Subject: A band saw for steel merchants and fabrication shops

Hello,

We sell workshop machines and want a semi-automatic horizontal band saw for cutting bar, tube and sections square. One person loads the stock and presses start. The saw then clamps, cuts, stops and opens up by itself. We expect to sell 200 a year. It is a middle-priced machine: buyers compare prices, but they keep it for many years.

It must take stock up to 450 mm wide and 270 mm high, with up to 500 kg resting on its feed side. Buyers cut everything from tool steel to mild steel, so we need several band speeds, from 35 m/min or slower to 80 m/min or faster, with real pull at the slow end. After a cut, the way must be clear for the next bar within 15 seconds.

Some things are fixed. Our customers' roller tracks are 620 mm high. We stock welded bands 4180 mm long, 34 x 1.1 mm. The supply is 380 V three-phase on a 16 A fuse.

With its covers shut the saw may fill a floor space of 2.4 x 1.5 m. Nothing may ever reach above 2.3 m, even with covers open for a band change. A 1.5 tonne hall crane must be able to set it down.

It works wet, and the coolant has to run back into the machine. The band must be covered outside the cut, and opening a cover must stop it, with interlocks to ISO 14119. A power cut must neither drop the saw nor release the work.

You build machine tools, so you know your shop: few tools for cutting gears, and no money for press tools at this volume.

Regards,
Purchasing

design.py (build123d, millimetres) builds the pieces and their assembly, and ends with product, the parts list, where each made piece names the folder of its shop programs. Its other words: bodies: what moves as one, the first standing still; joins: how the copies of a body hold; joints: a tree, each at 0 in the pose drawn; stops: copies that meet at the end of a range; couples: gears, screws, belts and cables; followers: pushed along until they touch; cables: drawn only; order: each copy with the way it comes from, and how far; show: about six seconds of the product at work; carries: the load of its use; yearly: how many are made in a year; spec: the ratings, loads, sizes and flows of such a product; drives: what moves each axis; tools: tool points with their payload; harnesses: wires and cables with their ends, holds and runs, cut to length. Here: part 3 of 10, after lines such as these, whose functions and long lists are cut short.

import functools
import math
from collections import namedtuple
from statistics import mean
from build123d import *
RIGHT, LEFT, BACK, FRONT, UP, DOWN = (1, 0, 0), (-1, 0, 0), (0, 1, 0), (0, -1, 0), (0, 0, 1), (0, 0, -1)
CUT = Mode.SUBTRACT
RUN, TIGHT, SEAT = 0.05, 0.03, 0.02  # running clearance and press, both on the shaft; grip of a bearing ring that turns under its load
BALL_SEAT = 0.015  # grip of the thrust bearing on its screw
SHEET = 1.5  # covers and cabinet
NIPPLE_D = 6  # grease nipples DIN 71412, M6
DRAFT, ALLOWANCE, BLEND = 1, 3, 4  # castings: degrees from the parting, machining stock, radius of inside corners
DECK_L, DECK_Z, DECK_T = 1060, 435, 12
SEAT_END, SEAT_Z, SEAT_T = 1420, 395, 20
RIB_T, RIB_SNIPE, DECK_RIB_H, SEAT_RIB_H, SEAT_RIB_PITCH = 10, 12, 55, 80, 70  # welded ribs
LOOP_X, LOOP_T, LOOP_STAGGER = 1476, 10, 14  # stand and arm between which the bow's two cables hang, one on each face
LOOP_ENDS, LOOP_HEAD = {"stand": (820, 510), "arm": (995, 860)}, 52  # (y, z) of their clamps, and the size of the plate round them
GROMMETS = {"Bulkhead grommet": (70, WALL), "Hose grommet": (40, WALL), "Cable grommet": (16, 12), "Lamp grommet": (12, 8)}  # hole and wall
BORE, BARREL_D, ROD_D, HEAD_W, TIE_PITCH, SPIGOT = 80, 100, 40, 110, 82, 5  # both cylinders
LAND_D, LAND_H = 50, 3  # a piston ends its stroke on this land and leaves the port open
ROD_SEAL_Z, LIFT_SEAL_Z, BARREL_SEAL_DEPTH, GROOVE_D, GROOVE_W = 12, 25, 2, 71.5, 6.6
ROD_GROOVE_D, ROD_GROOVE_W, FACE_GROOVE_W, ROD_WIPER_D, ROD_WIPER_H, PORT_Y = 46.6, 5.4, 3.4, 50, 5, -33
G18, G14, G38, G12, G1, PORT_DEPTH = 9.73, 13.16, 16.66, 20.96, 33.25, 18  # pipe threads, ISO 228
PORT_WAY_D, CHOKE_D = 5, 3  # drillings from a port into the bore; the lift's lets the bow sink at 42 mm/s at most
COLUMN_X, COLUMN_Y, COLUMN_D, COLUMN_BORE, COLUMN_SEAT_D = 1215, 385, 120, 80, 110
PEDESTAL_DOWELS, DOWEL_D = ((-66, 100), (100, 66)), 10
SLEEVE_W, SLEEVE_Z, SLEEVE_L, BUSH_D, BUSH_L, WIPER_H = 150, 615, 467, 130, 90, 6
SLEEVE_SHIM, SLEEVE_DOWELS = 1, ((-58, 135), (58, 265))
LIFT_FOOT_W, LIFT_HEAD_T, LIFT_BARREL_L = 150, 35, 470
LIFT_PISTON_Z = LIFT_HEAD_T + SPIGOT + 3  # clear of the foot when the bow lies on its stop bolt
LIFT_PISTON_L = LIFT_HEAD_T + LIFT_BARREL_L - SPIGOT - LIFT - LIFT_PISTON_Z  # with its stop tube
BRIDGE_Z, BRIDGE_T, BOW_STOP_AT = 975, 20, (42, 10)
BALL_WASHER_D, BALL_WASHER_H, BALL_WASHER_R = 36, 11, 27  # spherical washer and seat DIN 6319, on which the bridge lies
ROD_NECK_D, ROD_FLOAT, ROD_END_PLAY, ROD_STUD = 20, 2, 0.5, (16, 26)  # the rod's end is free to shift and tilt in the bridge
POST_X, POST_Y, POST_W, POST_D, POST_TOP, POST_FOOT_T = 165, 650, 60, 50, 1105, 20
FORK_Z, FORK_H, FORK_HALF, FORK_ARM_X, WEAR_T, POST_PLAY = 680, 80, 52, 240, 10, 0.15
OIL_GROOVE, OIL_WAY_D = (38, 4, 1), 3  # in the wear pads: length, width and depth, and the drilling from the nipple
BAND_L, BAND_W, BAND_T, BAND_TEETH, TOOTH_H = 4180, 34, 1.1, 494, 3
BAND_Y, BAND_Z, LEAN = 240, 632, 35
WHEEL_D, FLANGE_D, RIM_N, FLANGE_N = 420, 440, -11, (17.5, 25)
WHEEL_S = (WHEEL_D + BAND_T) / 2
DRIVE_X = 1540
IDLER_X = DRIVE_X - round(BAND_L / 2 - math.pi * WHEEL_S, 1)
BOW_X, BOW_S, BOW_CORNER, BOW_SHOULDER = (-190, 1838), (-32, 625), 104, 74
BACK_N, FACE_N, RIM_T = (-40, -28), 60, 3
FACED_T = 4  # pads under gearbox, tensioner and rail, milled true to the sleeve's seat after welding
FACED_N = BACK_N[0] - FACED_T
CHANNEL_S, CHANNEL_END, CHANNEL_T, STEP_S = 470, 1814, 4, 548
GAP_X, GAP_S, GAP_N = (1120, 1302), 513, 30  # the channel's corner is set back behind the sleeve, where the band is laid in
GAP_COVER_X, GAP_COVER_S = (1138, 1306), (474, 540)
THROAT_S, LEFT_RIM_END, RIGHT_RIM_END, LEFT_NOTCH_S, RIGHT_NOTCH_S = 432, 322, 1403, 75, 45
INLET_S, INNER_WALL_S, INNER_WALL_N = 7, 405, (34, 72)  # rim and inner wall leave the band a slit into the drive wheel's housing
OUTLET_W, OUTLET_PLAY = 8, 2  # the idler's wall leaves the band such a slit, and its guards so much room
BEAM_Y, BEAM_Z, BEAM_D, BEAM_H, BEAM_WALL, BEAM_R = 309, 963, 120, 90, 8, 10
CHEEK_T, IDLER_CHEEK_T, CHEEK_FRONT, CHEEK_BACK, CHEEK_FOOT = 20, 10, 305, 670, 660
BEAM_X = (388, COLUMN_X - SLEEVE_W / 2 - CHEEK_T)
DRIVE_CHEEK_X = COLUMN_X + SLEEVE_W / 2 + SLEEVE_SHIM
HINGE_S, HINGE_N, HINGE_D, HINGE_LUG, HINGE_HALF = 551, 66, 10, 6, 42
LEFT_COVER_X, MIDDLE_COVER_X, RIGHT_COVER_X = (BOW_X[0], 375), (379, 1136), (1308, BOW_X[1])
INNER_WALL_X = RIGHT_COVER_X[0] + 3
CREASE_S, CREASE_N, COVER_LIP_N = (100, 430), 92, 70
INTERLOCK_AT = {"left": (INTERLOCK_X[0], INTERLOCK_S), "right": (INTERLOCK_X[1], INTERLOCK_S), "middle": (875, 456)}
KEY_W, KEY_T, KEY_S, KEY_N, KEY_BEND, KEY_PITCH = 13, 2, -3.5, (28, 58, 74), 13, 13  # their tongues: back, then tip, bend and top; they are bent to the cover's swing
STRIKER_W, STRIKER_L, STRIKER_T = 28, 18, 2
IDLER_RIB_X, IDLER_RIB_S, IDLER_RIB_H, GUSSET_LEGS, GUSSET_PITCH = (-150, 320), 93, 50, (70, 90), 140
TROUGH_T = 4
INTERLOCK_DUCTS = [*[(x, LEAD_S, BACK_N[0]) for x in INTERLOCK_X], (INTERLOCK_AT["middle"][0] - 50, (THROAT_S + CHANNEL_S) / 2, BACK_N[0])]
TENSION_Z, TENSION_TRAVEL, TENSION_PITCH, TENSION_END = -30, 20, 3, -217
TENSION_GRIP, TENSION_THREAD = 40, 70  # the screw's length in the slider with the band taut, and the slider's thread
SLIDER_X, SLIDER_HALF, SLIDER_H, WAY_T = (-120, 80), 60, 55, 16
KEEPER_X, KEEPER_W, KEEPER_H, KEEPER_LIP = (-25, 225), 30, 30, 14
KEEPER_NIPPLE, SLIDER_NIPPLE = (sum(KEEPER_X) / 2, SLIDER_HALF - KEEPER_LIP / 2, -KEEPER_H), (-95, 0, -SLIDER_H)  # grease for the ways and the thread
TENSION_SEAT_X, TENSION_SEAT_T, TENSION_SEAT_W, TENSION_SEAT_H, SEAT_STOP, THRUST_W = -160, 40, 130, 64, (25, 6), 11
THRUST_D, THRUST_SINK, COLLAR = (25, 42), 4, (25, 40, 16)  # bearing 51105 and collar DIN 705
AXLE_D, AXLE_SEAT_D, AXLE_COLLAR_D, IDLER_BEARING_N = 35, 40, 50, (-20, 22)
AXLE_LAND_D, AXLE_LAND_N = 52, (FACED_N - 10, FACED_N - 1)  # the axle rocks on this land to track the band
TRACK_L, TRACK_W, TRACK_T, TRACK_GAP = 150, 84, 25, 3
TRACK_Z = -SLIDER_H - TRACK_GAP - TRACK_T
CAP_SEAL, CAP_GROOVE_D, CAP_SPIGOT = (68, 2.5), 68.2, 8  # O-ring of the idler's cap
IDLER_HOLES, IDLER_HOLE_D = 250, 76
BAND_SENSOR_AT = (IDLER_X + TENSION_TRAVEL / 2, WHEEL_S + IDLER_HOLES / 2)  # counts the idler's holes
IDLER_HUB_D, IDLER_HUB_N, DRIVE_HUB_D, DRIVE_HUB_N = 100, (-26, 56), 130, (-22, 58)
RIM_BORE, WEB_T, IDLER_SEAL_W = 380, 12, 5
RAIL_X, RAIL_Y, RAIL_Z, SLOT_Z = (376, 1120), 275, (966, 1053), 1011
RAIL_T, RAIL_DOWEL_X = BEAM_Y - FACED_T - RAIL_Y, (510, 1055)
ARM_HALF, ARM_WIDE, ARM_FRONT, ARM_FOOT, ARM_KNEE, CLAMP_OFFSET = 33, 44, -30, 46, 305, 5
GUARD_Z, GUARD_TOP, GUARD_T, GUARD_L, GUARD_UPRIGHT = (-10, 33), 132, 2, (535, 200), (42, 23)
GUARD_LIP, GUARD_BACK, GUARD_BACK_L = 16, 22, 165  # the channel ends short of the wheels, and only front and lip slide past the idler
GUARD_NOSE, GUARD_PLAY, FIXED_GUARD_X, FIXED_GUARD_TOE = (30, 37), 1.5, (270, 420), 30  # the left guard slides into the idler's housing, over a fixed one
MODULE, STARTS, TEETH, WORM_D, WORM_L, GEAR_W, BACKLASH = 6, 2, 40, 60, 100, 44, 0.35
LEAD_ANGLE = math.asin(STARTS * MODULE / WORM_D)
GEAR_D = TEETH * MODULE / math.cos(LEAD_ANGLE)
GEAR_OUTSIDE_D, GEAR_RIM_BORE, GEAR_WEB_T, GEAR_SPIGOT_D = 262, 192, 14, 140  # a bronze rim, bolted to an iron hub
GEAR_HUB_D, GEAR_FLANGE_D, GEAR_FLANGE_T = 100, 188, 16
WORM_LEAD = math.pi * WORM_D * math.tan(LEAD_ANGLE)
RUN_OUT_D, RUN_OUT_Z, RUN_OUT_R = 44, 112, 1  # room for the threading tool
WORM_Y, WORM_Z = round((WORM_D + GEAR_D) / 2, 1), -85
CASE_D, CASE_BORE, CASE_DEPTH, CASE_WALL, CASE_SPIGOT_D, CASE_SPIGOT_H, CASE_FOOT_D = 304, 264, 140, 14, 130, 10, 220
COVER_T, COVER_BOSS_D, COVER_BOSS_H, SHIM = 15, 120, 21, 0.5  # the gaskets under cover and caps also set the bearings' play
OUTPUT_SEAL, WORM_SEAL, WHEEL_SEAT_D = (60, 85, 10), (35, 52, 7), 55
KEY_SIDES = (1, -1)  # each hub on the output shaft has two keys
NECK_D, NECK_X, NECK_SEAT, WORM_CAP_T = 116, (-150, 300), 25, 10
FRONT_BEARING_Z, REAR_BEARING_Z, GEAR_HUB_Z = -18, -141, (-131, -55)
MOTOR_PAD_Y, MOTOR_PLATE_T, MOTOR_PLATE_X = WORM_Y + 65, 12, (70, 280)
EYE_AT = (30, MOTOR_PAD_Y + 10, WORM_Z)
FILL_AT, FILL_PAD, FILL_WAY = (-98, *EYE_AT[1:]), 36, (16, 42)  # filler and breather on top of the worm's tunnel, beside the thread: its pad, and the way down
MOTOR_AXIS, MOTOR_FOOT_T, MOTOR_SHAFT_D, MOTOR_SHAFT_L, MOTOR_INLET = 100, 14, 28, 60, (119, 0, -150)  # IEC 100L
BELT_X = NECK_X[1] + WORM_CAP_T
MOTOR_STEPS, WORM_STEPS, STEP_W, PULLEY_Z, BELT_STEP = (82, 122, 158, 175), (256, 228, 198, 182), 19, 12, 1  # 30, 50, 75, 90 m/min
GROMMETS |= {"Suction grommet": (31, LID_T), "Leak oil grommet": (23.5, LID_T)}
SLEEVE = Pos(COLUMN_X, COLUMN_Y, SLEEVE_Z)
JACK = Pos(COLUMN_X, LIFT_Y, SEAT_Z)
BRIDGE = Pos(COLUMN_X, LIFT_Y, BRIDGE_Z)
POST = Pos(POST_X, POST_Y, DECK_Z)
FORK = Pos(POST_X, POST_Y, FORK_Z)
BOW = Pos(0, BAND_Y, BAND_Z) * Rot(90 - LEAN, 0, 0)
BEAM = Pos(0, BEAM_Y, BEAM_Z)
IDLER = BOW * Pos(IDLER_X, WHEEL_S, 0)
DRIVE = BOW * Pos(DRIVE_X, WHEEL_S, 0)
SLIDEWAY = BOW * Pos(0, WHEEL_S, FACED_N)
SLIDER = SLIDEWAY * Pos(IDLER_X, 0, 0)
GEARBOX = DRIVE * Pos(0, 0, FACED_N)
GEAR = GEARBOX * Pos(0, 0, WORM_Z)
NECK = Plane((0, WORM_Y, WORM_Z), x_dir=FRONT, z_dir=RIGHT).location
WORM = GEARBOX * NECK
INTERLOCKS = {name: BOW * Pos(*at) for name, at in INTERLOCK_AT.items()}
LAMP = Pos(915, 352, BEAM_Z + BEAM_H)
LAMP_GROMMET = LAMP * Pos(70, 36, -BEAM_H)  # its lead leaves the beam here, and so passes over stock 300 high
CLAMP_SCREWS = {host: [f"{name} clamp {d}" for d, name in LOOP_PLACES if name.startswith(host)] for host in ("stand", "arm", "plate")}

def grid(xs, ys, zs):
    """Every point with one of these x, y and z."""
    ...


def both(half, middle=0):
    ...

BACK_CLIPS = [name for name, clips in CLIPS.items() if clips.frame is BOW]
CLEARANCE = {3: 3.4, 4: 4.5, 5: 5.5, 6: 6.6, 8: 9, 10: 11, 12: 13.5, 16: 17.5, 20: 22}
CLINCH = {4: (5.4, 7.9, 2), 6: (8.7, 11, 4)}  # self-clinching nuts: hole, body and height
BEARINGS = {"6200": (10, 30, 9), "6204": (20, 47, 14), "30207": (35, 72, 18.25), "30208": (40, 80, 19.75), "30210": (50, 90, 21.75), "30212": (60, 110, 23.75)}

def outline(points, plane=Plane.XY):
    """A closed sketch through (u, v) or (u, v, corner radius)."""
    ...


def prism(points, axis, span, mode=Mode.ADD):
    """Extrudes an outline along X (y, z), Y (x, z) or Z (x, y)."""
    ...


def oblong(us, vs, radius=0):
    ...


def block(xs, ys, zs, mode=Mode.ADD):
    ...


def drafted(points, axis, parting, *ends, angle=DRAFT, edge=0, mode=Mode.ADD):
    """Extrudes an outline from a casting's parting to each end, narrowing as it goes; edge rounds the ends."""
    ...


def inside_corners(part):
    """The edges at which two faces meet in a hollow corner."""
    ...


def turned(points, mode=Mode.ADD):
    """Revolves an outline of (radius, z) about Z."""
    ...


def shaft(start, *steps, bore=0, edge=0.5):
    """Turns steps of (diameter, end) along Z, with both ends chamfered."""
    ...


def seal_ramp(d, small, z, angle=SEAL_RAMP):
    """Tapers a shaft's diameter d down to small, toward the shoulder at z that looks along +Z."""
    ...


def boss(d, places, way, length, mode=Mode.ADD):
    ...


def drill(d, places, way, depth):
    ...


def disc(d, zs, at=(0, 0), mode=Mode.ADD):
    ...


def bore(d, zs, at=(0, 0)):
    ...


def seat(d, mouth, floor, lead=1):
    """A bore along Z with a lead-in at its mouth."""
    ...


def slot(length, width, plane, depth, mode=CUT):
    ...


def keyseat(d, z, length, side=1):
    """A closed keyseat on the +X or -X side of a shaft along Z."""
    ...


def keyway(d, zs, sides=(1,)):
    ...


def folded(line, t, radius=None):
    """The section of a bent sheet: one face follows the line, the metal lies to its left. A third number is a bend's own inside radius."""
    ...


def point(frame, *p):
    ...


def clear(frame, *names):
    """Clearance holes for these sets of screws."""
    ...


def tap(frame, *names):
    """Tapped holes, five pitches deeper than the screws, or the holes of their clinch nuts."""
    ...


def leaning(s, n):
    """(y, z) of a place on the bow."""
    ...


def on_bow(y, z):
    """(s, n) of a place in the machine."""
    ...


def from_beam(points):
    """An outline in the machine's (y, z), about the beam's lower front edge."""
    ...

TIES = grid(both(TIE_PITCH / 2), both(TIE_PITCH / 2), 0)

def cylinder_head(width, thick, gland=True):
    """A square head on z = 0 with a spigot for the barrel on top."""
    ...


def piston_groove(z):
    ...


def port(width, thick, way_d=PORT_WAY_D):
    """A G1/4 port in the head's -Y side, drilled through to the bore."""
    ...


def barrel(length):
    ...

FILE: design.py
def make_wiper_plate():
    with BuildPart() as piece:
        prism(oblong(both(SLEEVE_W / 2 - 0.5), both(SLEEVE_W / 2 - 0.5), 2), "Z", (0, 3))
        bore(COLUMN_D + 2, (0, 3))
        clear(SLEEVE * Pos(0, 0, SLEEVE_L), "upper wiper")
    return piece.part


def make_lift_foot():
    with BuildPart() as piece:
        cylinder_head(LIFT_FOOT_W, LIFT_HEAD_T, gland=False)
        drill(12, [(x, y, LIFT_HEAD_T) for x, y, _ in TIES], DOWN, 26)
        port(LIFT_FOOT_W, LIFT_HEAD_T, CHOKE_D)
        clear(JACK, "lift foot")
    return piece.part


def make_lift_head():
    with BuildPart() as piece:
        cylinder_head(HEAD_W, LIFT_HEAD_T)
        drill(CLEARANCE[12], TIES, UP, LIFT_HEAD_T)
        port(HEAD_W, LIFT_HEAD_T)
    return piece.part


def make_lift_barrel():
    return barrel(LIFT_BARREL_L)


def make_lift_piston():
    with BuildPart() as piece:
        shaft(0, (LAND_D, LAND_H), (BORE - 2 * RUN, 50), (55, LIFT_PISTON_L), edge=1)
        piston_groove(LIFT_SEAL_Z)
        bore(24, (LIFT_PISTON_L - 50, LIFT_PISTON_L))
    return piece.part


LIFT_ROD_Z = LIFT_PISTON_Z + LIFT_PISTON_L
LIFT_ROD_L, ROD_NECK_L = BRIDGE_Z - BALL_WASHER_H - SEAT_Z - LIFT_ROD_Z, BALL_WASHER_H + BRIDGE_T + ROD_END_PLAY
ROD_END_L = ROD_NECK_L + ROD_STUD[1]


def make_lift_rod():
    with BuildPart() as piece:
        shaft(-38, (24, -6), (19.5, 0), (ROD_D - RUN, LIFT_ROD_L), (ROD_NECK_D, LIFT_ROD_L + ROD_NECK_L), (ROD_STUD[0], LIFT_ROD_L + ROD_END_L), edge=1.5)
        seal_ramp(ROD_D, BALL_WASHER_D, LIFT_ROD_L)
    return piece.part


def make_post():
    with BuildPart() as piece:
        block(both(POST_W / 2), both(POST_D / 2), (POST_FOOT_T, POST_TOP - DECK_Z))
        fillet(piece.edges().filter_by(Axis.Z), 1)
        tap(POST, "lower switch")
    return piece.part


def make_post_foot():
    with BuildPart() as piece:
        prism(oblong(both(70), both(40), 4), "Z", (0, POST_FOOT_T))
        clear(POST, "post")
    return piece.part


FORK_X, FORK_THROAT, FORK_GAP = (-POST_W / 2, FORK_ARM_X - POST_X), POST_W / 2 + 10, both(POST_D / 2 + POST_PLAY + WEAR_T)


def make_fork():
    with BuildPart() as piece:
        prism(oblong(FORK_X, both(FORK_HALF), 3), "Z", (0, FORK_H))
        prism(oblong((-POST_W, FORK_THROAT), FORK_GAP, 12), "Z", (0, FORK_H), CUT)
        tap(FORK, "fork")
        clear(FORK, "fork pad front", "fork pad rear")
        drill(NIPPLE_D, [(0, -FORK_HALF, FORK_H / 2)], BACK, 2 * FORK_HALF)
    return piece.part


def make_wear_pad():
    with BuildPart() as piece:
        block(both(25), (0, WEAR_T), (0, FORK_H))
        slot(*OIL_GROOVE[:2], Plane((0, 0, FORK_H / 2), x_dir=RIGHT, z_dir=BACK), OIL_GROOVE[2])
        drill(OIL_WAY_D, [(0, 0, FORK_H / 2)], BACK, WEAR_T)
        tap(FORK * Pos(0, POST_D / 2 + POST_PLAY, 0), "fork pad rear")
    return piece.part


# ---------------------------------------------------------------- Bow

CORNER_S = BOW_S[0] + BOW_CORNER
LEFT_RIM = [(BOW_X[0] + BOW_SHOULDER, BOW_S[1]), (BOW_X[0], BOW_S[1] - BOW_SHOULDER), (BOW_X[0], CORNER_S), (BOW_X[0] + BOW_CORNER, BOW_S[0]), (LEFT_RIM_END, BOW_S[0])]
RIGHT_RIM = [(RIGHT_RIM_END, BOW_S[0]), (BOW_X[1] - BOW_CORNER, BOW_S[0]), (BOW_X[1], CORNER_S), (BOW_X[1], STEP_S), (CHANNEL_END, STEP_S)]
BEAM_TOP = BEAM_Z + BEAM_H
BAND_GAP = [(450, BEAM_TOP), (450, 985)]  # the band's upper run is laid in behind this edge
AXLE_WINDOW = oblong((IDLER_X - AXLE_COLLAR_D / 2 - 10, IDLER_X + AXLE_COLLAR_D / 2 + TENSION_TRAVEL), both(AXLE_COLLAR_D / 2 + 2, WHEEL_S), 15)
CHEEK_REAR = [leaning(540, BACK_N[0]), (CHEEK_BACK, leaning(540, BACK_N[0])[1], 20), (CHEEK_BACK, 965), (535, 940, 40), (535, 730), (477, CHEEK_FOOT)]


def make_back_plate():
    throat = [(LEFT_RIM_END, LEFT_NOTCH_S), (BEAM_X[0], LEFT_NOTCH_S), (BEAM_X[0], THROAT_S), (DRIVE_CHEEK_X + 2, THROAT_S), (DRIVE_CHEEK_X + 2, RIGHT_NOTCH_S), (RIGHT_RIM_END, RIGHT_NOTCH_S)]
    with BuildPart() as piece:
        prism([*LEFT_RIM, *throat, *RIGHT_RIM, (CHANNEL_END, BOW_S[1])], "Z", BACK_N)
        bore(CASE_SPIGOT_D, BACK_N, (DRIVE_X, WHEEL_S))
        prism(AXLE_WINDOW, "Z", BACK_N, CUT)
        bore(18.5, BACK_N, BAND_SENSOR_AT)
        clear(BOW, "gearbox")
        tap(BOW, "keepers", "tension seat", "brush bracket", "interlocks", "sensor box", *BACK_CLIPS, *CLAMP_SCREWS["plate"])
        drill(GROMMETS["Cable grommet"][0], INTERLOCK_DUCTS, UP, BACK_N[1] - BACK_N[0])
    return piece.part


def make_gearbox_pad():
    with BuildPart() as piece:
        disc(CASE_FOOT_D, (0, FACED_T))
        bore(CASE_SPIGOT_D, (0, FACED_T))
        clear(GEARBOX, "gearbox")
    return piece.part


def make_slide_pad():
    ns = (FACED_N, BACK_N[0])
    with BuildPart() as piece:
        prism(oblong(KEEPER_X, both(SLIDER_HALF + KEEPER_W, WHEEL_S), 3), "Z", ns)
        prism(AXLE_WINDOW, "Z", ns, CUT)
        clear(BOW, "keepers")
    return piece.part


def make_top_channel():
    inner = BOW_X[0] + RIM_T
    slant = RIM_T * math.sqrt(2)
    knee, flat = BOW_X[0] + BOW_SHOULDER + slant, BOW_S[1] - 2 * CHANNEL_T
    with BuildPart() as piece:
        prism(folded([(BOW_S[1], BACK_N[1]), (BOW_S[1], FACE_N), (CHANNEL_S, FACE_N), (CHANNEL_S, BACK_N[1])], CHANNEL_T), "X", (inner, CHANNEL_END - CHANNEL_T))
        prism([(knee, BOW_S[1]), (knee, flat), (knee - 2 * CHANNEL_T + 0.5, flat), (inner, BOW_S[1] - knee + inner - 0.5), (inner, BOW_S[1])], "Z", (BACK_N[1], FACE_N), CUT)
        drill(10, [(RIGHT_RIM_END, CHANNEL_S, 15)], BACK, CHANNEL_T)  # vent
        block(GAP_X, (CHANNEL_S, GAP_S), (GAP_N, FACE_N), CUT)
        tap(BOW, "gap cover")
    return piece.part


def make_channel_strip():  # closes the channel where its corner is set back
    with BuildPart() as piece:
        prism(folded([(CHANNEL_S + CHANNEL_T, GAP_N), (GAP_S, FACE_N - CHANNEL_T)], CHANNEL_T), "X", GAP_X)
    return piece.part


def make_gap_cover():  # it comes off to change the band
    with BuildPart() as piece:
        prism(oblong(GAP_COVER_X, GAP_COVER_S, 3), "Z", (FACE_N, FACE_N + SHEET))
        clear(BOW, "gap cover")
    return piece.part


def make_channel_cap():
    with BuildPart() as piece:
        prism([(CHANNEL_S, BACK_N[1]), (BOW_S[1], BACK_N[1]), (BOW_S[1], FACE_N, 2 * CHANNEL_T), (CHANNEL_S, FACE_N, 2 * CHANNEL_T)], "X", (0, CHANNEL_T))
    return piece.part


def make_left_rim():
    with BuildPart() as piece:
        prism(folded(LEFT_RIM, RIM_T), "Z", (BACK_N[1], FACE_N))
        extrude(outline([(0, 0), (-17, 0), (0, -6)], Plane((*LEFT_RIM[0], FACE_N), x_dir=(1, 1, 0), z_dir=(1, -1, 0))), RIM_T, mode=CUT)  # clears the open cover
        tap(BOW, "left latch")
        clear(BOW, "fixed guard")
    return piece.part


def make_right_rim():
    with BuildPart() as piece:
        prism(folded([(RIGHT_RIM_END, -INLET_S), *RIGHT_RIM], RIM_T), "Z", (BACK_N[1], FACE_N))
        tap(BOW, "right latch")
    return piece.part


def make_beam():
    with BuildPart() as piece:
        prism(oblong((0, BEAM_D), (0, BEAM_H), BEAM_R), "X", BEAM_X)
        prism(oblong((BEAM_WALL, BEAM_D - BEAM_WALL), (BEAM_WALL, BEAM_H - BEAM_WALL), BEAM_R - BEAM_WALL), "X", BEAM_X, CUT)
        for place, way in ((LAMP, DOWN), (LAMP_GROMMET, UP)):
            drill(GROMMETS["Lamp grommet"][0], [point(BEAM.inverse() * place, 0, 0, 0)], way, BEAM_WALL)  # lamp cable
        tap(BEAM, "rail", "distributor", "lamp")
        drill(DOWEL_D, grid(RAIL_DOWEL_X, 0, SLOT_Z - BEAM_Z), BACK, BEAM_WALL)
    return piece.part


def make_rail_pad():
    with BuildPart() as piece:
        block(BEAM_X, (-FACED_T, 0), (BEAM_R, BEAM_H - BEAM_R))
        clear(BEAM, "rail")
        drill(DOWEL_D, grid(RAIL_DOWEL_X, 0, SLOT_Z - BEAM_Z), FRONT, FACED_T)
    return piece.part


def make_band_trough():  # closes the way of the band's upper run from below, behind beam and sleeve
    (start, cheek), sleeve, end = BEAM_X, COLUMN_X - SLEEVE_W / 2, INNER_WALL_X - 1
    front, behind, rear = BEAM_D - 25, COLUMN_Y + SLEEVE_W / 2 + 1 - BEAM_Y, leaning(THROAT_S, BACK_N[0])[0] - BEAM_Y - 0.2
    neck, short = (rear - 30, rear - 3), rear - 18
    with BuildPart() as piece:
        prism([(start, front), (cheek, front), (cheek, neck[0]), (sleeve, neck[0]), (sleeve, behind), (end, behind), (end, short), (DRIVE_CHEEK_X, short), (DRIVE_CHEEK_X, neck[1]),
               (cheek, neck[1]), (cheek, rear), (start, rear)], "Z", (-TROUGH_T, 0))
    return piece.part


def make_idler_cheek():
    edge = [leaning(s, n) for s, n in ((410, BACK_N[1]), (LEFT_NOTCH_S, BACK_N[1]), (LEFT_NOTCH_S, 34), (290, 34))]
    with BuildPart() as piece:
        prism(from_beam([(BEAM_Y, BEAM_TOP), *BAND_GAP, *edge, (340, 930), (BEAM_Y, BEAM_Z - 5)]), "X", (-IDLER_CHEEK_T, 0))
    return piece.part


def make_column_cheek():
    frame = BEAM * Pos(BEAM_X[1], 0, 0)
    with BuildPart() as piece:
        prism(from_beam([(CHEEK_FRONT, BEAM_TOP), *BAND_GAP, leaning(410, BACK_N[0]), *CHEEK_REAR, (CHEEK_FRONT, CHEEK_FOOT)]), "X", (0, CHEEK_T))
        clear(frame, "sleeve left")
        drill(DOWEL_D, [point(frame.inverse() * SLEEVE, -SLEEVE_W / 2, *at) for at in SLEEVE_DOWELS], LEFT, CHEEK_T)
        tap(frame, "junction box", "hose clips")
        drill(32, [(0, CHEEK_BACK - BEAM_Y - 48, 42)], RIGHT, CHEEK_T)  # for a shackle
    return piece.part


def make_drive_cheek():
    frame, front = BEAM * Pos(DRIVE_CHEEK_X, 0, 0), leaning(100, BACK_N[0])
    with BuildPart() as piece:
        prism(from_beam([front, *CHEEK_REAR, (front[0], CHEEK_FOOT)]), "X", (0, CHEEK_T))
        clear(frame, "sleeve right")
        tap(frame, "hose clips")
    return piece.part


def make_idler_rib():  # stiffens the back plate against the band's pull
    start, end = IDLER_RIB_X
    with BuildPart() as piece:
        prism([(start, 0), (end, 0), (end, -RIB_T), (end - 2 * IDLER_RIB_H, -IDLER_RIB_H, 30), (start + 2 * IDLER_RIB_H, -IDLER_RIB_H, 30), (start, -RIB_T)], "Y", both(RIB_T / 2))
    return piece.part


def make_drive_gusset():  # carries the gearbox's weight to the drive cheek
    along, out = GUSSET_LEGS
    with BuildPart() as piece:
        prism([(RIB_SNIPE, 0), (along, 0), (along, -RIB_T), (RIB_T, -out), (0, -out), (0, -RIB_SNIPE)], "Y", both(RIB_T / 2))
    return piece.part


def make_inner_wall():
    knee, end = Vector(0, RIGHT_NOTCH_S), Vector(RIGHT_RIM_END - INNER_WALL_X, INLET_S)
    foot = [tuple(knee + (end - knee) * share)[:2] for share in (0, 0.15, 1)]
    with BuildPart() as piece:
        prism(folded([(0, INNER_WALL_S), *foot[::2]], CHANNEL_T), "Z", (BACK_N[1], INNER_WALL_N[0]))
        prism(folded(foot[1:], CHANNEL_T), "Z", INNER_WALL_N)
    return piece.part


def make_idler_wall():  # lines the notch for the moving jaw, and shuts the idler's housing toward the vise
    xs, (front, top), play = (LEFT_RIM_END, LEFT_RIM_END + CHANNEL_T), (ARM_FRONT, GUARD_Z[1]), OUTLET_PLAY
    foot, floor, brow, low = BOW_S[0] - 6, BOW_S[0] + RIM_T, LEFT_NOTCH_S - 3 * CHANNEL_T, GUARD_Z[0] - play
    twist, half = band_twist(sum(xs) / 2), OUTLET_W / 2
    mitre = half * math.tan(math.radians(twist / 2))
    slit = [point(Rot(twist, 0, 0), 0, *p)[1:] for p in ((-half, top + OUTLET_W + mitre), (-half, -BAND_W / 2 - half), (half, -BAND_W / 2 - half), (half, top + OUTLET_W - mitre))]
    with BuildPart() as guards:  # about the band's middle, upright
        block(xs, (front - play, front + 2 * GUARD_T + GUARD_PLAY + play), (low - 6, top + play))
        block(xs, (front, GUARD_BACK), (top - GUARD_T - play, top + play))
        block(xs, (GUARD_BACK - GUARD_T - play, GUARD_BACK + play), (low, top + play))
    with BuildPart() as piece:
        prism(folded([(BEAM_X[0], LEFT_NOTCH_S), (LEFT_RIM_END, LEFT_NOTCH_S), (LEFT_RIM_END, foot)], CHANNEL_T), "Z", (BACK_N[0], under_cover(brow) - play))
        prism([(foot, FACE_N - play), (floor + play, FACE_N - play), *[(s, under_cover(s) - play) for s in (floor + play, brow)], (foot, CREASE_N)], "X", xs, CUT)
        block((LEFT_COVER_X[1] - SHEET - play, BEAM_X[0]), (0, LEFT_NOTCH_S), (INNER_WALL_N[0], CREASE_N), CUT)
        block(xs, (floor, floor + GUARD_T + CLINCH[4][2] + 1), (BACK_N[1] + 8, 14), CUT)  # foot of the fixed guard
        prism([(slit[0][0], CREASE_N), *slit, (slit[-1][0], CREASE_N)], "X", xs, CUT)  # open toward the cover, to change the band
        with Locations(Rot(LEAN - 90, 0, 0)):
            add(guards.part, mode=CUT)
    return piece.part


def make_lift_bridge():
    with BuildPart() as piece:
        block((-SLEEVE_W / 2, DRIVE_CHEEK_X - COLUMN_X), both(50), (0, BRIDGE_T))
        bore(ROD_NECK_D + 2 * ROD_FLOAT, (0, BRIDGE_T))
        tap(BRIDGE, "bow stop")
    return piece.part


def make_fork_arm():
    rear = POST_Y + FORK_HALF
    with BuildPart() as piece:
        prism(from_beam([leaning(110, BACK_N[0]), leaning(330, BACK_N[0]), (rear, FORK_Z + FORK_H, 10), (rear, FORK_Z, 10), (POST_Y - FORK_HALF, FORK_Z)]), "X", (0, 12))
        clear(BEAM * Pos(FORK_ARM_X, 0, 0), "fork")
        drill(60, [(0, 500 - BEAM_Y, 780 - BEAM_Z)], RIGHT, 12)  # for a sling
    return piece.part


def make_loop_arm():  # the bow's cables hang from it, clear of motor and tray
    (front, rear), (tip, _) = (both(LOOP_HEAD / 2, middle) for middle in LOOP_ENDS["arm"])
    with BuildPart() as piece:
        prism(from_beam([leaning(520, BACK_N[0]), leaning(588, BACK_N[0]), (rear, 968, 70), (rear, tip, 8), (front, tip, 8), (front, 920, 30)]), "X", (0, LOOP_T))
        tap(BEAM * Pos(LOOP_X, 0, 0), *CLAMP_SCREWS["arm"])
    return piece.part


# ---------------------------------------------------------------- Covers

COVER_SLOPE = math.degrees(math.atan2(CREASE_N - HINGE_N, HINGE_S - CREASE_S[1]))
MIDDLE_KNEE = on_bow(458, BEAM_TOP + SHEET)
MIDDLE_SLOPE = math.degrees(math.atan2(MIDDLE_KNEE[1] - HINGE_N, HINGE_S - MIDDLE_KNEE[0]))


def cover_top(slope):
    return HINGE_S - HINGE_LUG * math.cos(math.radians(slope)), HINGE_N + HINGE_LUG * math.sin(math.radians(slope))


def cover_opens(slope, proud=0):
    """The angle at which a cover, past upright, comes to lie on the top channel's edge; proud: what stands on its face there."""
    s, n = BOW_S[1] - 2 * CHANNEL_T - HINGE_S, FACE_N - 2 * CHANNEL_T - HINGE_N
    return round(180 - slope - math.degrees(math.atan2(n, s) + math.asin((2 * CHANNEL_T + proud) / math.hypot(s, n))), 2)


def under_cover(s):
    """n of the underside of a cover's lowest facet."""
    slope = (CREASE_N - COVER_LIP_N) / (CREASE_S[0] - BOW_S[0])
    return COVER_LIP_N + (s - BOW_S[0]) * slope - SHEET * math.hypot(1, slope)


def wheel_cover(xs, side, handle):
    end = xs[side > 0]
    with BuildPart() as piece:
        prism(folded([cover_top(COVER_SLOPE), (CREASE_S[1], CREASE_N), (CREASE_S[0], CREASE_N), (BOW_S[0], COVER_LIP_N), (BOW_S[0], FACE_N)], SHEET), "X", xs)
        prism([(end, CORNER_S), (end, BOW_S[0]), (end - side * (BOW_CORNER - 3), BOW_S[0]), (end - side * (BOW_CORNER - 3), BOW_S[0] + 3)], "Z", (FACE_N, CREASE_N), CUT)
        clear(BOW, handle)
    return piece.part


def make_left_cover():
    return wheel_cover(LEFT_COVER_X, -1, "left handle")


def make_right_cover():
    return wheel_cover(RIGHT_COVER_X, 1, "right handle")


def make_middle_cover():
    with BuildPart() as piece:
        prism(folded([cover_top(MIDDLE_SLOPE), MIDDLE_KNEE, on_bow(BEAM_Y + BEAM_D - 20, BEAM_TOP + SHEET)], SHEET), "X", MIDDLE_COVER_X)
    return piece.part


def cover_side(lower_edge):
    slope = math.radians(COVER_SLOPE)
    top = HINGE_S - 10
    start = lower_edge[0][0]
    with BuildPart() as piece:
        prism([*lower_edge, (top, FACE_N), (top, HINGE_N + 10 * math.tan(slope) - SHEET / math.cos(slope)), (CREASE_S[1] - 0.3, CREASE_N - SHEET), (CREASE_S[0] + 0.3, CREASE_N - SHEET), (start, under_cover(start))], "X", (0, SHEET))
    return piece.part


def make_cover_outer_side():
    return cover_side([(CORNER_S, FACE_N)])


def make_cover_inner_side():
    return cover_side([(BOW_S[0] + 3, FACE_N), (30, FACE_N - 6), (CREASE_S[0] - 30, 38), (CHANNEL_S - 20, 38), (CHANNEL_S - 10, FACE_N)])


def make_cover_corner():
    length = (BOW_CORNER - 4) * math.sqrt(2)
    with BuildPart() as piece:
        prism([(0, FACE_N), (length, FACE_N), (length, under_cover(BOW_S[0] + 3)), (0, under_cover(CORNER_S - 1))], "Y", both(SHEET / 2))
    return piece.part


def make_switch_striker():  # carries a wheel cover's tongue
    roof = CREASE_N - SHEET
    with BuildPart() as piece:
        prism(folded([(KEY_S + STRIKER_L, roof), (KEY_S, roof), (KEY_S, KEY_N[1])], STRIKER_T), "X", both(STRIKER_W / 2))
        tap(INTERLOCKS["left"], "left tongue")
    return piece.part


def make_middle_striker():  # carries the middle cover's tongue
    lean = math.radians(LEAN)
    roof = (BEAM_TOP - BAND_Z - (INTERLOCK_AT["middle"][1] + KEY_S + STRIKER_T) * math.cos(lean)) / math.sin(lean)
    with BuildPart() as piece:
        block(both(STRIKER_W / 2), (KEY_S, KEY_S + STRIKER_T), (KEY_N[1], roof))
        tap(INTERLOCKS["middle"], "middle tongue")
    return piece.part


def make_latch_stud():
    with BuildPart() as piece:
        shaft(0, (6, 12), edge=1)
    return piece.part

# ---------------------------------------------------------------- Wheels and tensioner


def wheel_casting(hub_d, hub_n):
    """Rim, web, hub and six ribs, parted in the middle of the web."""
    hub, rim, edge, web = hub_d / 2, RIM_BORE / 2, FLANGE_D / 2 + ALLOWANCE, WEB_T / 2
    back, front, rim_back, rim_front = hub_n[0] - ALLOWANCE, hub_n[1] + ALLOWANCE, RIM_N - ALLOWANCE, FLANGE_N[1] + ALLOWANCE
    with BuildPart() as rib:
        prism([(hub - 5, 0), (rim + 5, 0), (rim + 5, FLANGE_N[1] - 5), (hub - 5, hub_n[1] - 8)], "Y", both(8))
        drafted(oblong((0, edge), both(7.5)), "Z", 0, front, angle=1.5 * DRAFT, mode=Mode.INTERSECT)
    with BuildPart() as wheel:
        turned([(0, back), (hub, back), (hub + 1, -web), (rim - 1, -web), (rim, rim_back), (edge, rim_back), (edge + 0.6, 0), (edge, rim_front), (rim, rim_front), (rim - 1, web), (hub + 2, web), (hub, front), (0, front)])
        with PolarLocations(0, 6, 15):
            add(rib.part)
        fillet(inside_corners(wheel.part), BLEND - 1)
    return wheel.part


def turn_wheel(hub_n):
    """Hub ends, tread and flange."""
    inside, tread, flange = RIM_BORE / 2 - 5, WHEEL_D / 2, FLANGE_D / 2
    turned([(0, hub_n[0]), (inside, hub_n[0]), (inside, RIM_N), (tread - 1, RIM_N), (tread, RIM_N + 1), (tread, FLANGE_N[0]), (flange, FLANGE_N[0]),
            (flange, FLANGE_N[1] - 1), (flange - 1, FLANGE_N[1]), (inside, FLANGE_N[1]), (inside, hub_n[1]), (0, hub_n[1])], Mode.INTERSECT)


def make_drive_wheel():
    with BuildPart() as piece:
        add(wheel_casting(DRIVE_HUB_D, DRIVE_HUB_N))
        turn_wheel(DRIVE_HUB_N)
        seat(WHEEL_SEAT_D, *DRIVE_HUB_N)
        keyway(WHEEL_SEAT_D, DRIVE_HUB_N, KEY_SIDES)
        tap(DRIVE, "hub plate")
    return piece.part


def make_hub_plate():
    with BuildPart() as piece:
        shaft(0, (125, 10), (60, 16), edge=1)
        clear(DRIVE * Pos(0, 0, DRIVE_HUB_N[1]), "hub plate", "drive wheel")
    return piece.part


def idler_casting():
    r = IDLER_HOLE_D / 2
    with BuildPart() as hole:
        turned([(0, -WEB_T), (r + 1, -WEB_T), (r, 0), (r + 1, WEB_T), (0, WEB_T)])
    with BuildPart() as piece:
        add(wheel_casting(IDLER_HUB_D, IDLER_HUB_N))
        with PolarLocations(IDLER_HOLES / 2, 6, 45):
            add(hole.part, mode=CUT)
    return piece.part


def make_idler_wheel():
    _, outside, width = BEARINGS["30207"]
    with BuildPart() as piece:
        add(idler_casting())
        turn_wheel(IDLER_HUB_N)
        bore(outside - 8, IDLER_HUB_N)
        seat(outside - SEAT, IDLER_HUB_N[0], IDLER_BEARING_N[0] + width, 0.5)  # bearings 30207
        seat(outside - SEAT, IDLER_HUB_N[1], IDLER_BEARING_N[1], 0.5)
        tap(IDLER, "idler cap")
    return piece.part


def make_idler_cap():
    with BuildPart() as piece:
        shaft(-CAP_SPIGOT, (BEARINGS["30207"][1] - 0.1, 0), (98, 5), (60, 12), edge=1)
        turned(oblong((CAP_GROOVE_D / 2, IDLER_HUB_D / 2), both(FACE_GROOVE_W / 2, -CAP_SPIGOT / 2)), CUT)
        bore(54, (-CAP_SPIGOT, 4))
        bore(NIPPLE_D, (0, 12))
        clear(IDLER * Pos(0, 0, IDLER_HUB_N[1]), "idler cap")
    return piece.part


def make_idler_axle():
    tail = FACED_N + TRACK_Z
    with BuildPart() as piece:
        shaft(tail, (AXLE_SEAT_D + 2 * TIGHT, tail + TRACK_T), (AXLE_COLLAR_D, AXLE_LAND_N[0]), (AXLE_LAND_D - 2 * RUN, AXLE_LAND_N[1]),
              (AXLE_COLLAR_D, IDLER_BEARING_N[0]), (AXLE_D, 53), edge=1)
        seal_ramp(AXLE_COLLAR_D, AXLE_COLLAR_D - 1.6, IDLER_BEARING_N[0], 30)
    return piece.part


def make_tracking_plate():  # its push and pull screws tilt the idler's axle
    with BuildPart() as piece:
        prism(oblong(both(TRACK_L / 2), both(TRACK_W / 2), 20), "Z", (0, TRACK_T))
        seat(AXLE_SEAT_D, TRACK_T, 0)
        clear(SLIDER * Pos(0, 0, TRACK_Z), "tracking pull")
        tap(SLIDER * Pos(0, 0, TRACK_Z), "tracking push")
    return piece.part


def make_idler_spacer():  # ground to set the bearings' play
    with BuildPart() as piece:
        shaft(IDLER_BEARING_N[0] + BEARINGS["30207"][2], (44, IDLER_BEARING_N[1]), bore=AXLE_D + 0.5)
    return piece.part


def make_tension_slider():
    with BuildPart() as piece:
        block(SLIDER_X, both(SLIDER_HALF - RUN), (2 * RUN - WAY_T, 0))
        block(SLIDER_X, both(SLIDER_HALF - WAY_T), (-SLIDER_H, 0))
        seat(AXLE_LAND_D, -SLIDER_H, 0)
        tap(SLIDER, "tracking pull")
        drill(24, [(SLIDER_X[0], 0, TENSION_Z)], RIGHT, TENSION_THREAD + 10)
        drill(NIPPLE_D, [SLIDER_NIPPLE], UP, SLIDER_H / 2)
    return piece.part


def make_keeper_strip():
    back, lip = SLIDER_HALF + KEEPER_W, SLIDER_HALF - KEEPER_LIP
    with BuildPart() as piece:
        prism([(SLIDER_HALF, 0), (back, 0), (back, -KEEPER_H), (lip, -KEEPER_H), (lip, -WAY_T), (SLIDER_HALF, -WAY_T)], "X", KEEPER_X)
        drill(NIPPLE_D, [KEEPER_NIPPLE], UP, KEEPER_H)
        clear(SLIDEWAY, "keepers")
    return piece.part


def make_tension_seat():
    with BuildPart() as piece:
        block((0, TENSION_SEAT_T), both(TENSION_SEAT_W / 2), (-TENSION_SEAT_H, 0))
        drill(THRUST_D[0], [(0, 0, TENSION_Z)], RIGHT, TENSION_SEAT_T)
        drill(THRUST_D[1] - SEAT, [(0, 0, TENSION_Z)], RIGHT, THRUST_SINK)  # bearing 51105
        clear(SLIDEWAY * Pos(TENSION_SEAT_X, 0, 0), "tension seat")
    return piece.part


def make_seat_stop():  # the seat's pad; its shoulder takes the band's pull off the screws
    length, high = SEAT_STOP
    with BuildPart() as piece:
        block((-TENSION_SEAT_T, length), both(TENSION_SEAT_W / 2), (0, FACED_T))
        block((0, length), both(TENSION_SEAT_W / 2), (-high, 0))
        clear(SLIDEWAY * Pos(TENSION_SEAT_X + TENSION_SEAT_T, 0, 0), "tension seat")
    return piece.part


TENSION_COLLAR = TENSION_SEAT_X + THRUST_SINK - THRUST_W
TENSION_TIP = IDLER_X + SLIDER_X[0] + TENSION_GRIP


def make_tension_screw():
    with BuildPart() as piece:
        shaft(TENSION_END, (30, TENSION_END + 22), (24, TENSION_COLLAR - 12), (40, TENSION_COLLAR), (THRUST_D[0] + BALL_SEAT, TENSION_COLLAR + THRUST_W / 2),
              (THRUST_D[0] - RUN, TENSION_SEAT_X + TENSION_SEAT_T + 20), (24, TENSION_TIP), edge=1.5)
        with Locations((0, 0, TENSION_END + 10)), PolarLocations(17, 4):
            Box(10, 30, 20, mode=CUT)  # square for a 24 wrench
    return piece.part


# ---------------------------------------------------------------- Gearbox and belt drive

WORM_BEARING_X = (NECK_X[0] + NECK_SEAT, NECK_X[1] - NECK_SEAT)
WORM_SPIGOT = NECK_SEAT - BEARINGS["30208"][2]
DRIVE_SEAT_Z = tuple(n - FACED_N for n in DRIVE_HUB_N)  # the hub plate is drawn on to the shaft's end, and places the wheel
WHEEL_KEY_L, GEAR_KEY_L, PULLEY_KEY_L, SHOULDER_R = 70, 63, 40, 2.5  # the worm wheel's keyseats end short of the fillet at its shoulder
WHEEL_KEY_Z, GEAR_KEY_Z = sum(DRIVE_SEAT_Z) / 2, GEAR_HUB_Z[0] + 3 + GEAR_KEY_L / 2
WORM_KEY_Z, MOTOR_KEY_Z = BELT_X + PULLEY_Z + 24, 35
OIL_PORTS = {"sight glass": (-90, 55), "drain": (0, -112)}  # at this level both bearings of the output shaft dip in the oil
CAP_NIPPLE, CAP_GREASE_Y = (0, -NECK_D / 2 + 1, WORM_CAP_T / 2), -30  # the worm's bearings lie above the oil, and are greased
CASE_FLOOR, CASE_MOUTH, NECK_MOUTHS = -45, SHIM - CASE_DEPTH, (NECK_X[0] + SHIM, NECK_X[1] - SHIM)


def lead_in(d, mouth, way):
    return [(d / 2 + 1, mouth), (d / 2, mouth + way)][::way]


# What is turned off the case, as (radius, z): its faces and spigot; the seats of cover, bearing 30212 and seal; those of the bearings 30208
CASE_FACES = [oblong((0, CASE_D / 2 + 2), (CASE_MOUTH - 10, CASE_MOUTH)),
              [(0, CASE_SPIGOT_H), (CASE_SPIGOT_D / 2 - 1, CASE_SPIGOT_H), (CASE_SPIGOT_D / 2 - RUN, CASE_SPIGOT_H - 1), (CASE_SPIGOT_D / 2 - RUN, 0), (CASE_D / 2, 0), (CASE_D / 2, 20), (0, 20)]]
CASE_BORES = [[*lead_in(CASE_BORE, CASE_MOUTH, 1), (CASE_BORE / 2, CASE_MOUTH + 35)],
              [*lead_in(BEARINGS["30212"][1], CASE_FLOOR, 1), (BEARINGS["30212"][1] / 2, FRONT_BEARING_Z), (48, FRONT_BEARING_Z), (48, FRONT_BEARING_Z + 4),
               (OUTPUT_SEAL[1] / 2, FRONT_BEARING_Z + 4), *lead_in(OUTPUT_SEAL[1], CASE_SPIGOT_H, -1)]]
NECK_FACES = [oblong((0, NECK_D / 2 + 2), (x, x + 10 * out)) for x, out in zip(NECK_MOUTHS, (-1, 1))]
NECK_BORES = [sorted([*lead_in(BEARINGS["30208"][1], x, way), (BEARINGS["30208"][1] / 2, x + way * (NECK_SEAT + 2))], key=lambda p: p[1]) for x, way in zip(NECK_MOUTHS, (1, -1))]


def gear_case_pattern():
    """Parted on the worm's axis."""
    r, foot, spigot, top, back = CASE_D / 2, CASE_FOOT_D / 2, CASE_SPIGOT_D / 2 + ALLOWANCE, CASE_SPIGOT_H + ALLOWANCE, -CASE_DEPTH - ALLOWANCE - 1
    with BuildPart() as neck:
        boss(NECK_D, [(NECK_X[0] - 10, WORM_Y, WORM_Z)], RIGHT, NECK_X[1] - NECK_X[0] + 20)
        drafted(oblong((NECK_X[0] - ALLOWANCE - 1, NECK_X[1] + ALLOWANCE + 1), both(NECK_D, WORM_Y)), "Z", WORM_Z, 0, back, mode=Mode.INTERSECT)
        drafted(oblong(MOTOR_PLATE_X, (WORM_Y, MOTOR_PAD_Y + ALLOWANCE + 1), 4), "Z", WORM_Z, *both(47, WORM_Z))
        drafted(oblong(both(16, EYE_AT[0]), (WORM_Y, EYE_AT[1] + ALLOWANCE), 3), "Z", WORM_Z, *both(16, WORM_Z))
        drafted(oblong(both(FILL_PAD / 2, FILL_AT[0]), (WORM_Y, FILL_AT[1] + ALLOWANCE), 3), "Z", WORM_Z, *both(FILL_PAD / 2, WORM_Z))
        fillet(inside_corners(neck.part), BLEND)
    with BuildPart() as piece:
        turned([(0, top), (spigot, top), (spigot + 0.5, ALLOWANCE, 3), (foot - 1, ALLOWANCE), (foot, CASE_FLOOR + CASE_WALL, 5), (r, CASE_FLOOR + CASE_WALL, 10), (r + 1.2, WORM_Z), (r, back - 6), (0, back - 6)])
        add(neck.part)
        drafted([(0, 0), (r - 10, 0), (NECK_X[1] - 20, WORM_Y - NECK_D / 2 - 10), (NECK_X[1] - 20, WORM_Y), (0, WORM_Y)], "Z", WORM_Z, *both(CASE_WALL / 2, WORM_Z))  # rib under the motor
        fillet(inside_corners(piece.part), BLEND)
        bore(2 * CASE_D, (back - 10, back))
    return piece.part


def gear_case_core():
    """The wheel's room and the worm's tunnel, with a print through each opening."""
    mouth, room, cup, seal = CASE_BORE / 2 - ALLOWANCE, CASE_D / 2 - CASE_WALL, BEARINGS["30212"][1] / 2 - ALLOWANCE, OUTPUT_SEAL[1] / 2 - ALLOWANCE
    worm, floor = WORM_D / 2 + MODULE + 1.5, FRONT_BEARING_Z - ALLOWANCE
    ends = [[(0, x + 52 * out), (worm - 4, x + 50 * out), (worm, x + 6 * out)] for x, out in zip(NECK_X, (-1, 1))]
    with BuildPart() as tunnel:
        turned(ends[0] + ends[1][::-1])
    with BuildPart() as piece:
        turned([(0, -CASE_DEPTH - 35), (mouth - 3, -CASE_DEPTH - 35), (mouth, -CASE_DEPTH - ALLOWANCE), (mouth, 26 - CASE_DEPTH), (room, 32 - CASE_DEPTH, 5), (room, CASE_FLOOR, 8),
                (cup, CASE_FLOOR), (cup, floor, 3), (seal, floor), (seal, CASE_SPIGOT_H), (seal - 3, 40), (0, 40)])
        with Locations(NECK):
            add(tunnel.part)
    return piece.part


def turn_off(rings, bores, mode):
    for section in rings + [[(0, wall[0][1]), *wall, (0, wall[-1][1])] for wall in bores]:
        turned(section, mode)


def make_gear_case():
    with BuildPart() as worm_bore:
        turn_off(NECK_FACES, NECK_BORES, Mode.ADD)
    with BuildPart() as piece:
        add(gear_case_pattern())
        add(gear_case_core(), mode=CUT)
        turn_off(CASE_FACES, CASE_BORES, CUT)
        with Locations(NECK):
            add(worm_bore.part, mode=CUT)
        block((MOTOR_PLATE_X[0] - 10, NECK_X[1]), (MOTOR_PAD_Y, CASE_D), (-CASE_DEPTH, 0), CUT)
        block(NECK_X, (EYE_AT[1], CASE_D), (-CASE_DEPTH, 0), CUT)
        drill(10, [EYE_AT], FRONT, 24)
        drill(G12, [FILL_AT], FRONT, PORT_DEPTH)
        drill(FILL_WAY[0], [FILL_AT], FRONT, FILL_WAY[1])
        tap(GEARBOX, "gearbox", "gear cover", "blind cap", "open cap", "motor plate")
    return piece.part


def gasket(inside, outside, frame, screws):
    with BuildPart() as piece:
        disc(outside, (0, SHIM))
        bore(inside + 2, (0, SHIM))
        clear(frame, screws)
    return piece.part


def make_cover_gasket():
    return gasket(CASE_BORE, CASE_D, GEARBOX * Pos(0, 0, -CASE_DEPTH), "gear cover")


def make_cap_gasket():
    return gasket(BEARINGS["30208"][1], NECK_D, WORM * Pos(0, 0, NECK_X[0]), "blind cap")


def make_gear_cover():
    _, outside, width = BEARINGS["30210"]
    back = -CASE_DEPTH - COVER_T
    with BuildPart() as piece:
        shaft(back - COVER_BOSS_H, (COVER_BOSS_D, back), (CASE_D, -CASE_DEPTH), (CASE_BORE - RUN, SPIGOT - CASE_DEPTH), edge=1)
        seat(outside, SPIGOT - CASE_DEPTH, REAR_BEARING_Z - width)  # bearing 30210
        bore(78, (REAR_BEARING_Z - width - 3, REAR_BEARING_Z))
        drill(G38, [(*at, back) for at in OIL_PORTS.values()], UP, COVER_T + SPIGOT)
        clear(GEARBOX, "gear cover")
    return piece.part


def make_output_shaft():
    with BuildPart() as piece:
        shaft(REAR_BEARING_Z - 21, (50 + SEAT, GEAR_HUB_Z[0] + 1), (WHEEL_SEAT_D - 0.02, GEAR_HUB_Z[1]), (72, FRONT_BEARING_Z - BEARINGS["30212"][2]),
              (60 + SEAT, DRIVE_SEAT_Z[0]), (WHEEL_SEAT_D - 0.02, DRIVE_SEAT_Z[1]), edge=1.5)
        seal_ramp(OUTPUT_SEAL[0], WHEEL_SEAT_D - 0.02, DRIVE_SEAT_Z[0])
        fillet(piece.edges().filter_by(GeomType.CIRCLE).filter_by_position(Axis.Z, *both(RUN, GEAR_HUB_Z[1])).sort_by(SortBy.RADIUS)[0], SHOULDER_R)
        for side in KEY_SIDES:
            keyseat(WHEEL_SEAT_D, GEAR_KEY_Z, GEAR_KEY_L, side)
            keyseat(WHEEL_SEAT_D, WHEEL_KEY_Z, WHEEL_KEY_L, side)
        tap(GEARBOX, "drive wheel")
    return piece.part


def make_gear_spacer():
    with BuildPart() as piece:
        shaft(REAR_BEARING_Z, (66, GEAR_HUB_Z[0]), bore=50.1)
    return piece.part


GEAR_HUB, GEAR_WEB = tuple(z - WORM_Z for z in GEAR_HUB_Z), both(GEAR_WEB_T / 2)


def make_worm_wheel_hub():
    with BuildPart() as piece:
        shaft(GEAR_HUB[0], (GEAR_HUB_D, GEAR_WEB[0]), (GEAR_SPIGOT_D - RUN, GEAR_WEB[1]), (GEAR_FLANGE_D, GEAR_WEB[1] + GEAR_FLANGE_T), (GEAR_HUB_D, GEAR_HUB[1]), edge=1)
        seat(WHEEL_SEAT_D, *GEAR_HUB[::-1], SHOULDER_R + 0.5)
        keyway(WHEEL_SEAT_D, GEAR_HUB, KEY_SIDES)
        tap(GEAR, "gear rim")
    return piece.part


def tooth_gap(z):
    """The room that the worm's thread sweeps as it rolls through the wheel, so far from the wheel's middle; the gap lies on +Y."""
    pitch, tip = GEAR_D / 2, GEAR_OUTSIDE_D / 2 + 1
    root = WORM_Y - math.sqrt((WORM_D / 2 + 1.25 * MODULE) ** 2 - z**2)

    def thread_x(y, side):
        half = WORM_LEAD / STARTS / 2 - worm_gap(math.hypot(WORM_Y - y, z)) + BACKLASH / 2
        return side * half - WORM_LEAD * math.atan2(z, WORM_Y - y) / math.tau

    def flank(r, side):
        rolls = [math.acos(root / r) * k / 100 for k in range(-100, 101)]
        angle = side * max(side * (roll + (thread_x(r * math.cos(roll), side) - r * math.sin(roll)) / pitch) for roll in rolls)
        return r * math.sin(angle), r * math.cos(angle)

    left, right = ([flank(root + (tip - root) * (k / 6) ** 2, side) for k in range(7)] for side in (-1, 1))
    with BuildSketch(Plane.XY.offset(z)) as sketch:
        with BuildLine():
            Spline(*left)
            Line(left[-1], right[-1])
            Spline(*right[::-1])
            Line(right[0], left[0])
        make_face()
    return sketch.sketch


def worm_wheel_blank():
    """Its throat wraps the worm."""
    half = GEAR_W / 2
    with BuildPart() as piece:
        shaft(-half, (GEAR_OUTSIDE_D, half), bore=GEAR_SPIGOT_D, edge=1)
        Torus(WORM_Y, WORM_D / 2 - MODULE, mode=CUT)
        for side in (-1, 1):
            bore(GEAR_RIM_BORE, (side * GEAR_WEB_T / 2, side * half))
        clear(GEAR, "gear rim")
    return piece.part


def make_worm_wheel():
    with BuildPart() as gap:
        loft([tooth_gap((GEAR_W / 2 + 1) * k / 3) for k in range(-3, 4)])
    with BuildPart() as piece:
        add(worm_wheel_blank())
        with PolarLocations(0, TEETH):
            add(gap.part, mode=CUT)
    return piece.part


def worm_blank():
    with BuildPart() as piece:
        shaft(WORM_BEARING_X[0] - 19, (40 + SEAT, WORM_BEARING_X[0]), (47, -RUN_OUT_Z), (RUN_OUT_D, -WORM_L / 2), (WORM_D + 2 * MODULE, WORM_L / 2), (RUN_OUT_D, RUN_OUT_Z), (47, WORM_BEARING_X[1]),
              (40 + SEAT, WORM_BEARING_X[1] + 19), (WORM_SEAL[0], BELT_X + PULLEY_Z), (MOTOR_SHAFT_D - 0.02, BELT_X + PULLEY_Z + 48), edge=1)
        fillet([edge for edge in piece.edges().filter_by(GeomType.CIRCLE) if math.isclose(edge.radius, RUN_OUT_D / 2)], RUN_OUT_R)
        seal_ramp(WORM_SEAL[0], WORM_SEAL[0] - 3, BELT_X + PULLEY_Z)
    return piece.part


def worm_gap(r):
    """Half the width of the worm's groove at a radius."""
    return WORM_LEAD / STARTS / 4 + (r - WORM_D / 2) * math.tan(math.radians(20)) / math.cos(LEAD_ANGLE)


def make_worm():
    root, over = WORM_D / 2 - 1.25 * MODULE, WORM_D / 2 + MODULE + 1
    with BuildPart() as groove:
        section = outline([(root, -worm_gap(root)), (over, -worm_gap(over)), (over, worm_gap(over)), (root, worm_gap(root))], Plane.XZ)
        sweep(section, Edge.make_helix(WORM_LEAD, WORM_LEAD, WORM_D / 2), is_frenet=True)
    with BuildPart() as piece:
        add(worm_blank())
        for start in range(STARTS):
            for lead in range(-2, 2):
                with Locations(Pos(0, 0, (lead + 0.25) * WORM_LEAD) * Rot(0, 0, 360 * start / STARTS)):
                    add(groove.part, mode=CUT)
        keyseat(MOTOR_SHAFT_D, WORM_KEY_Z, PULLEY_KEY_L)
        tap(WORM, "worm pulley")
    return piece.part
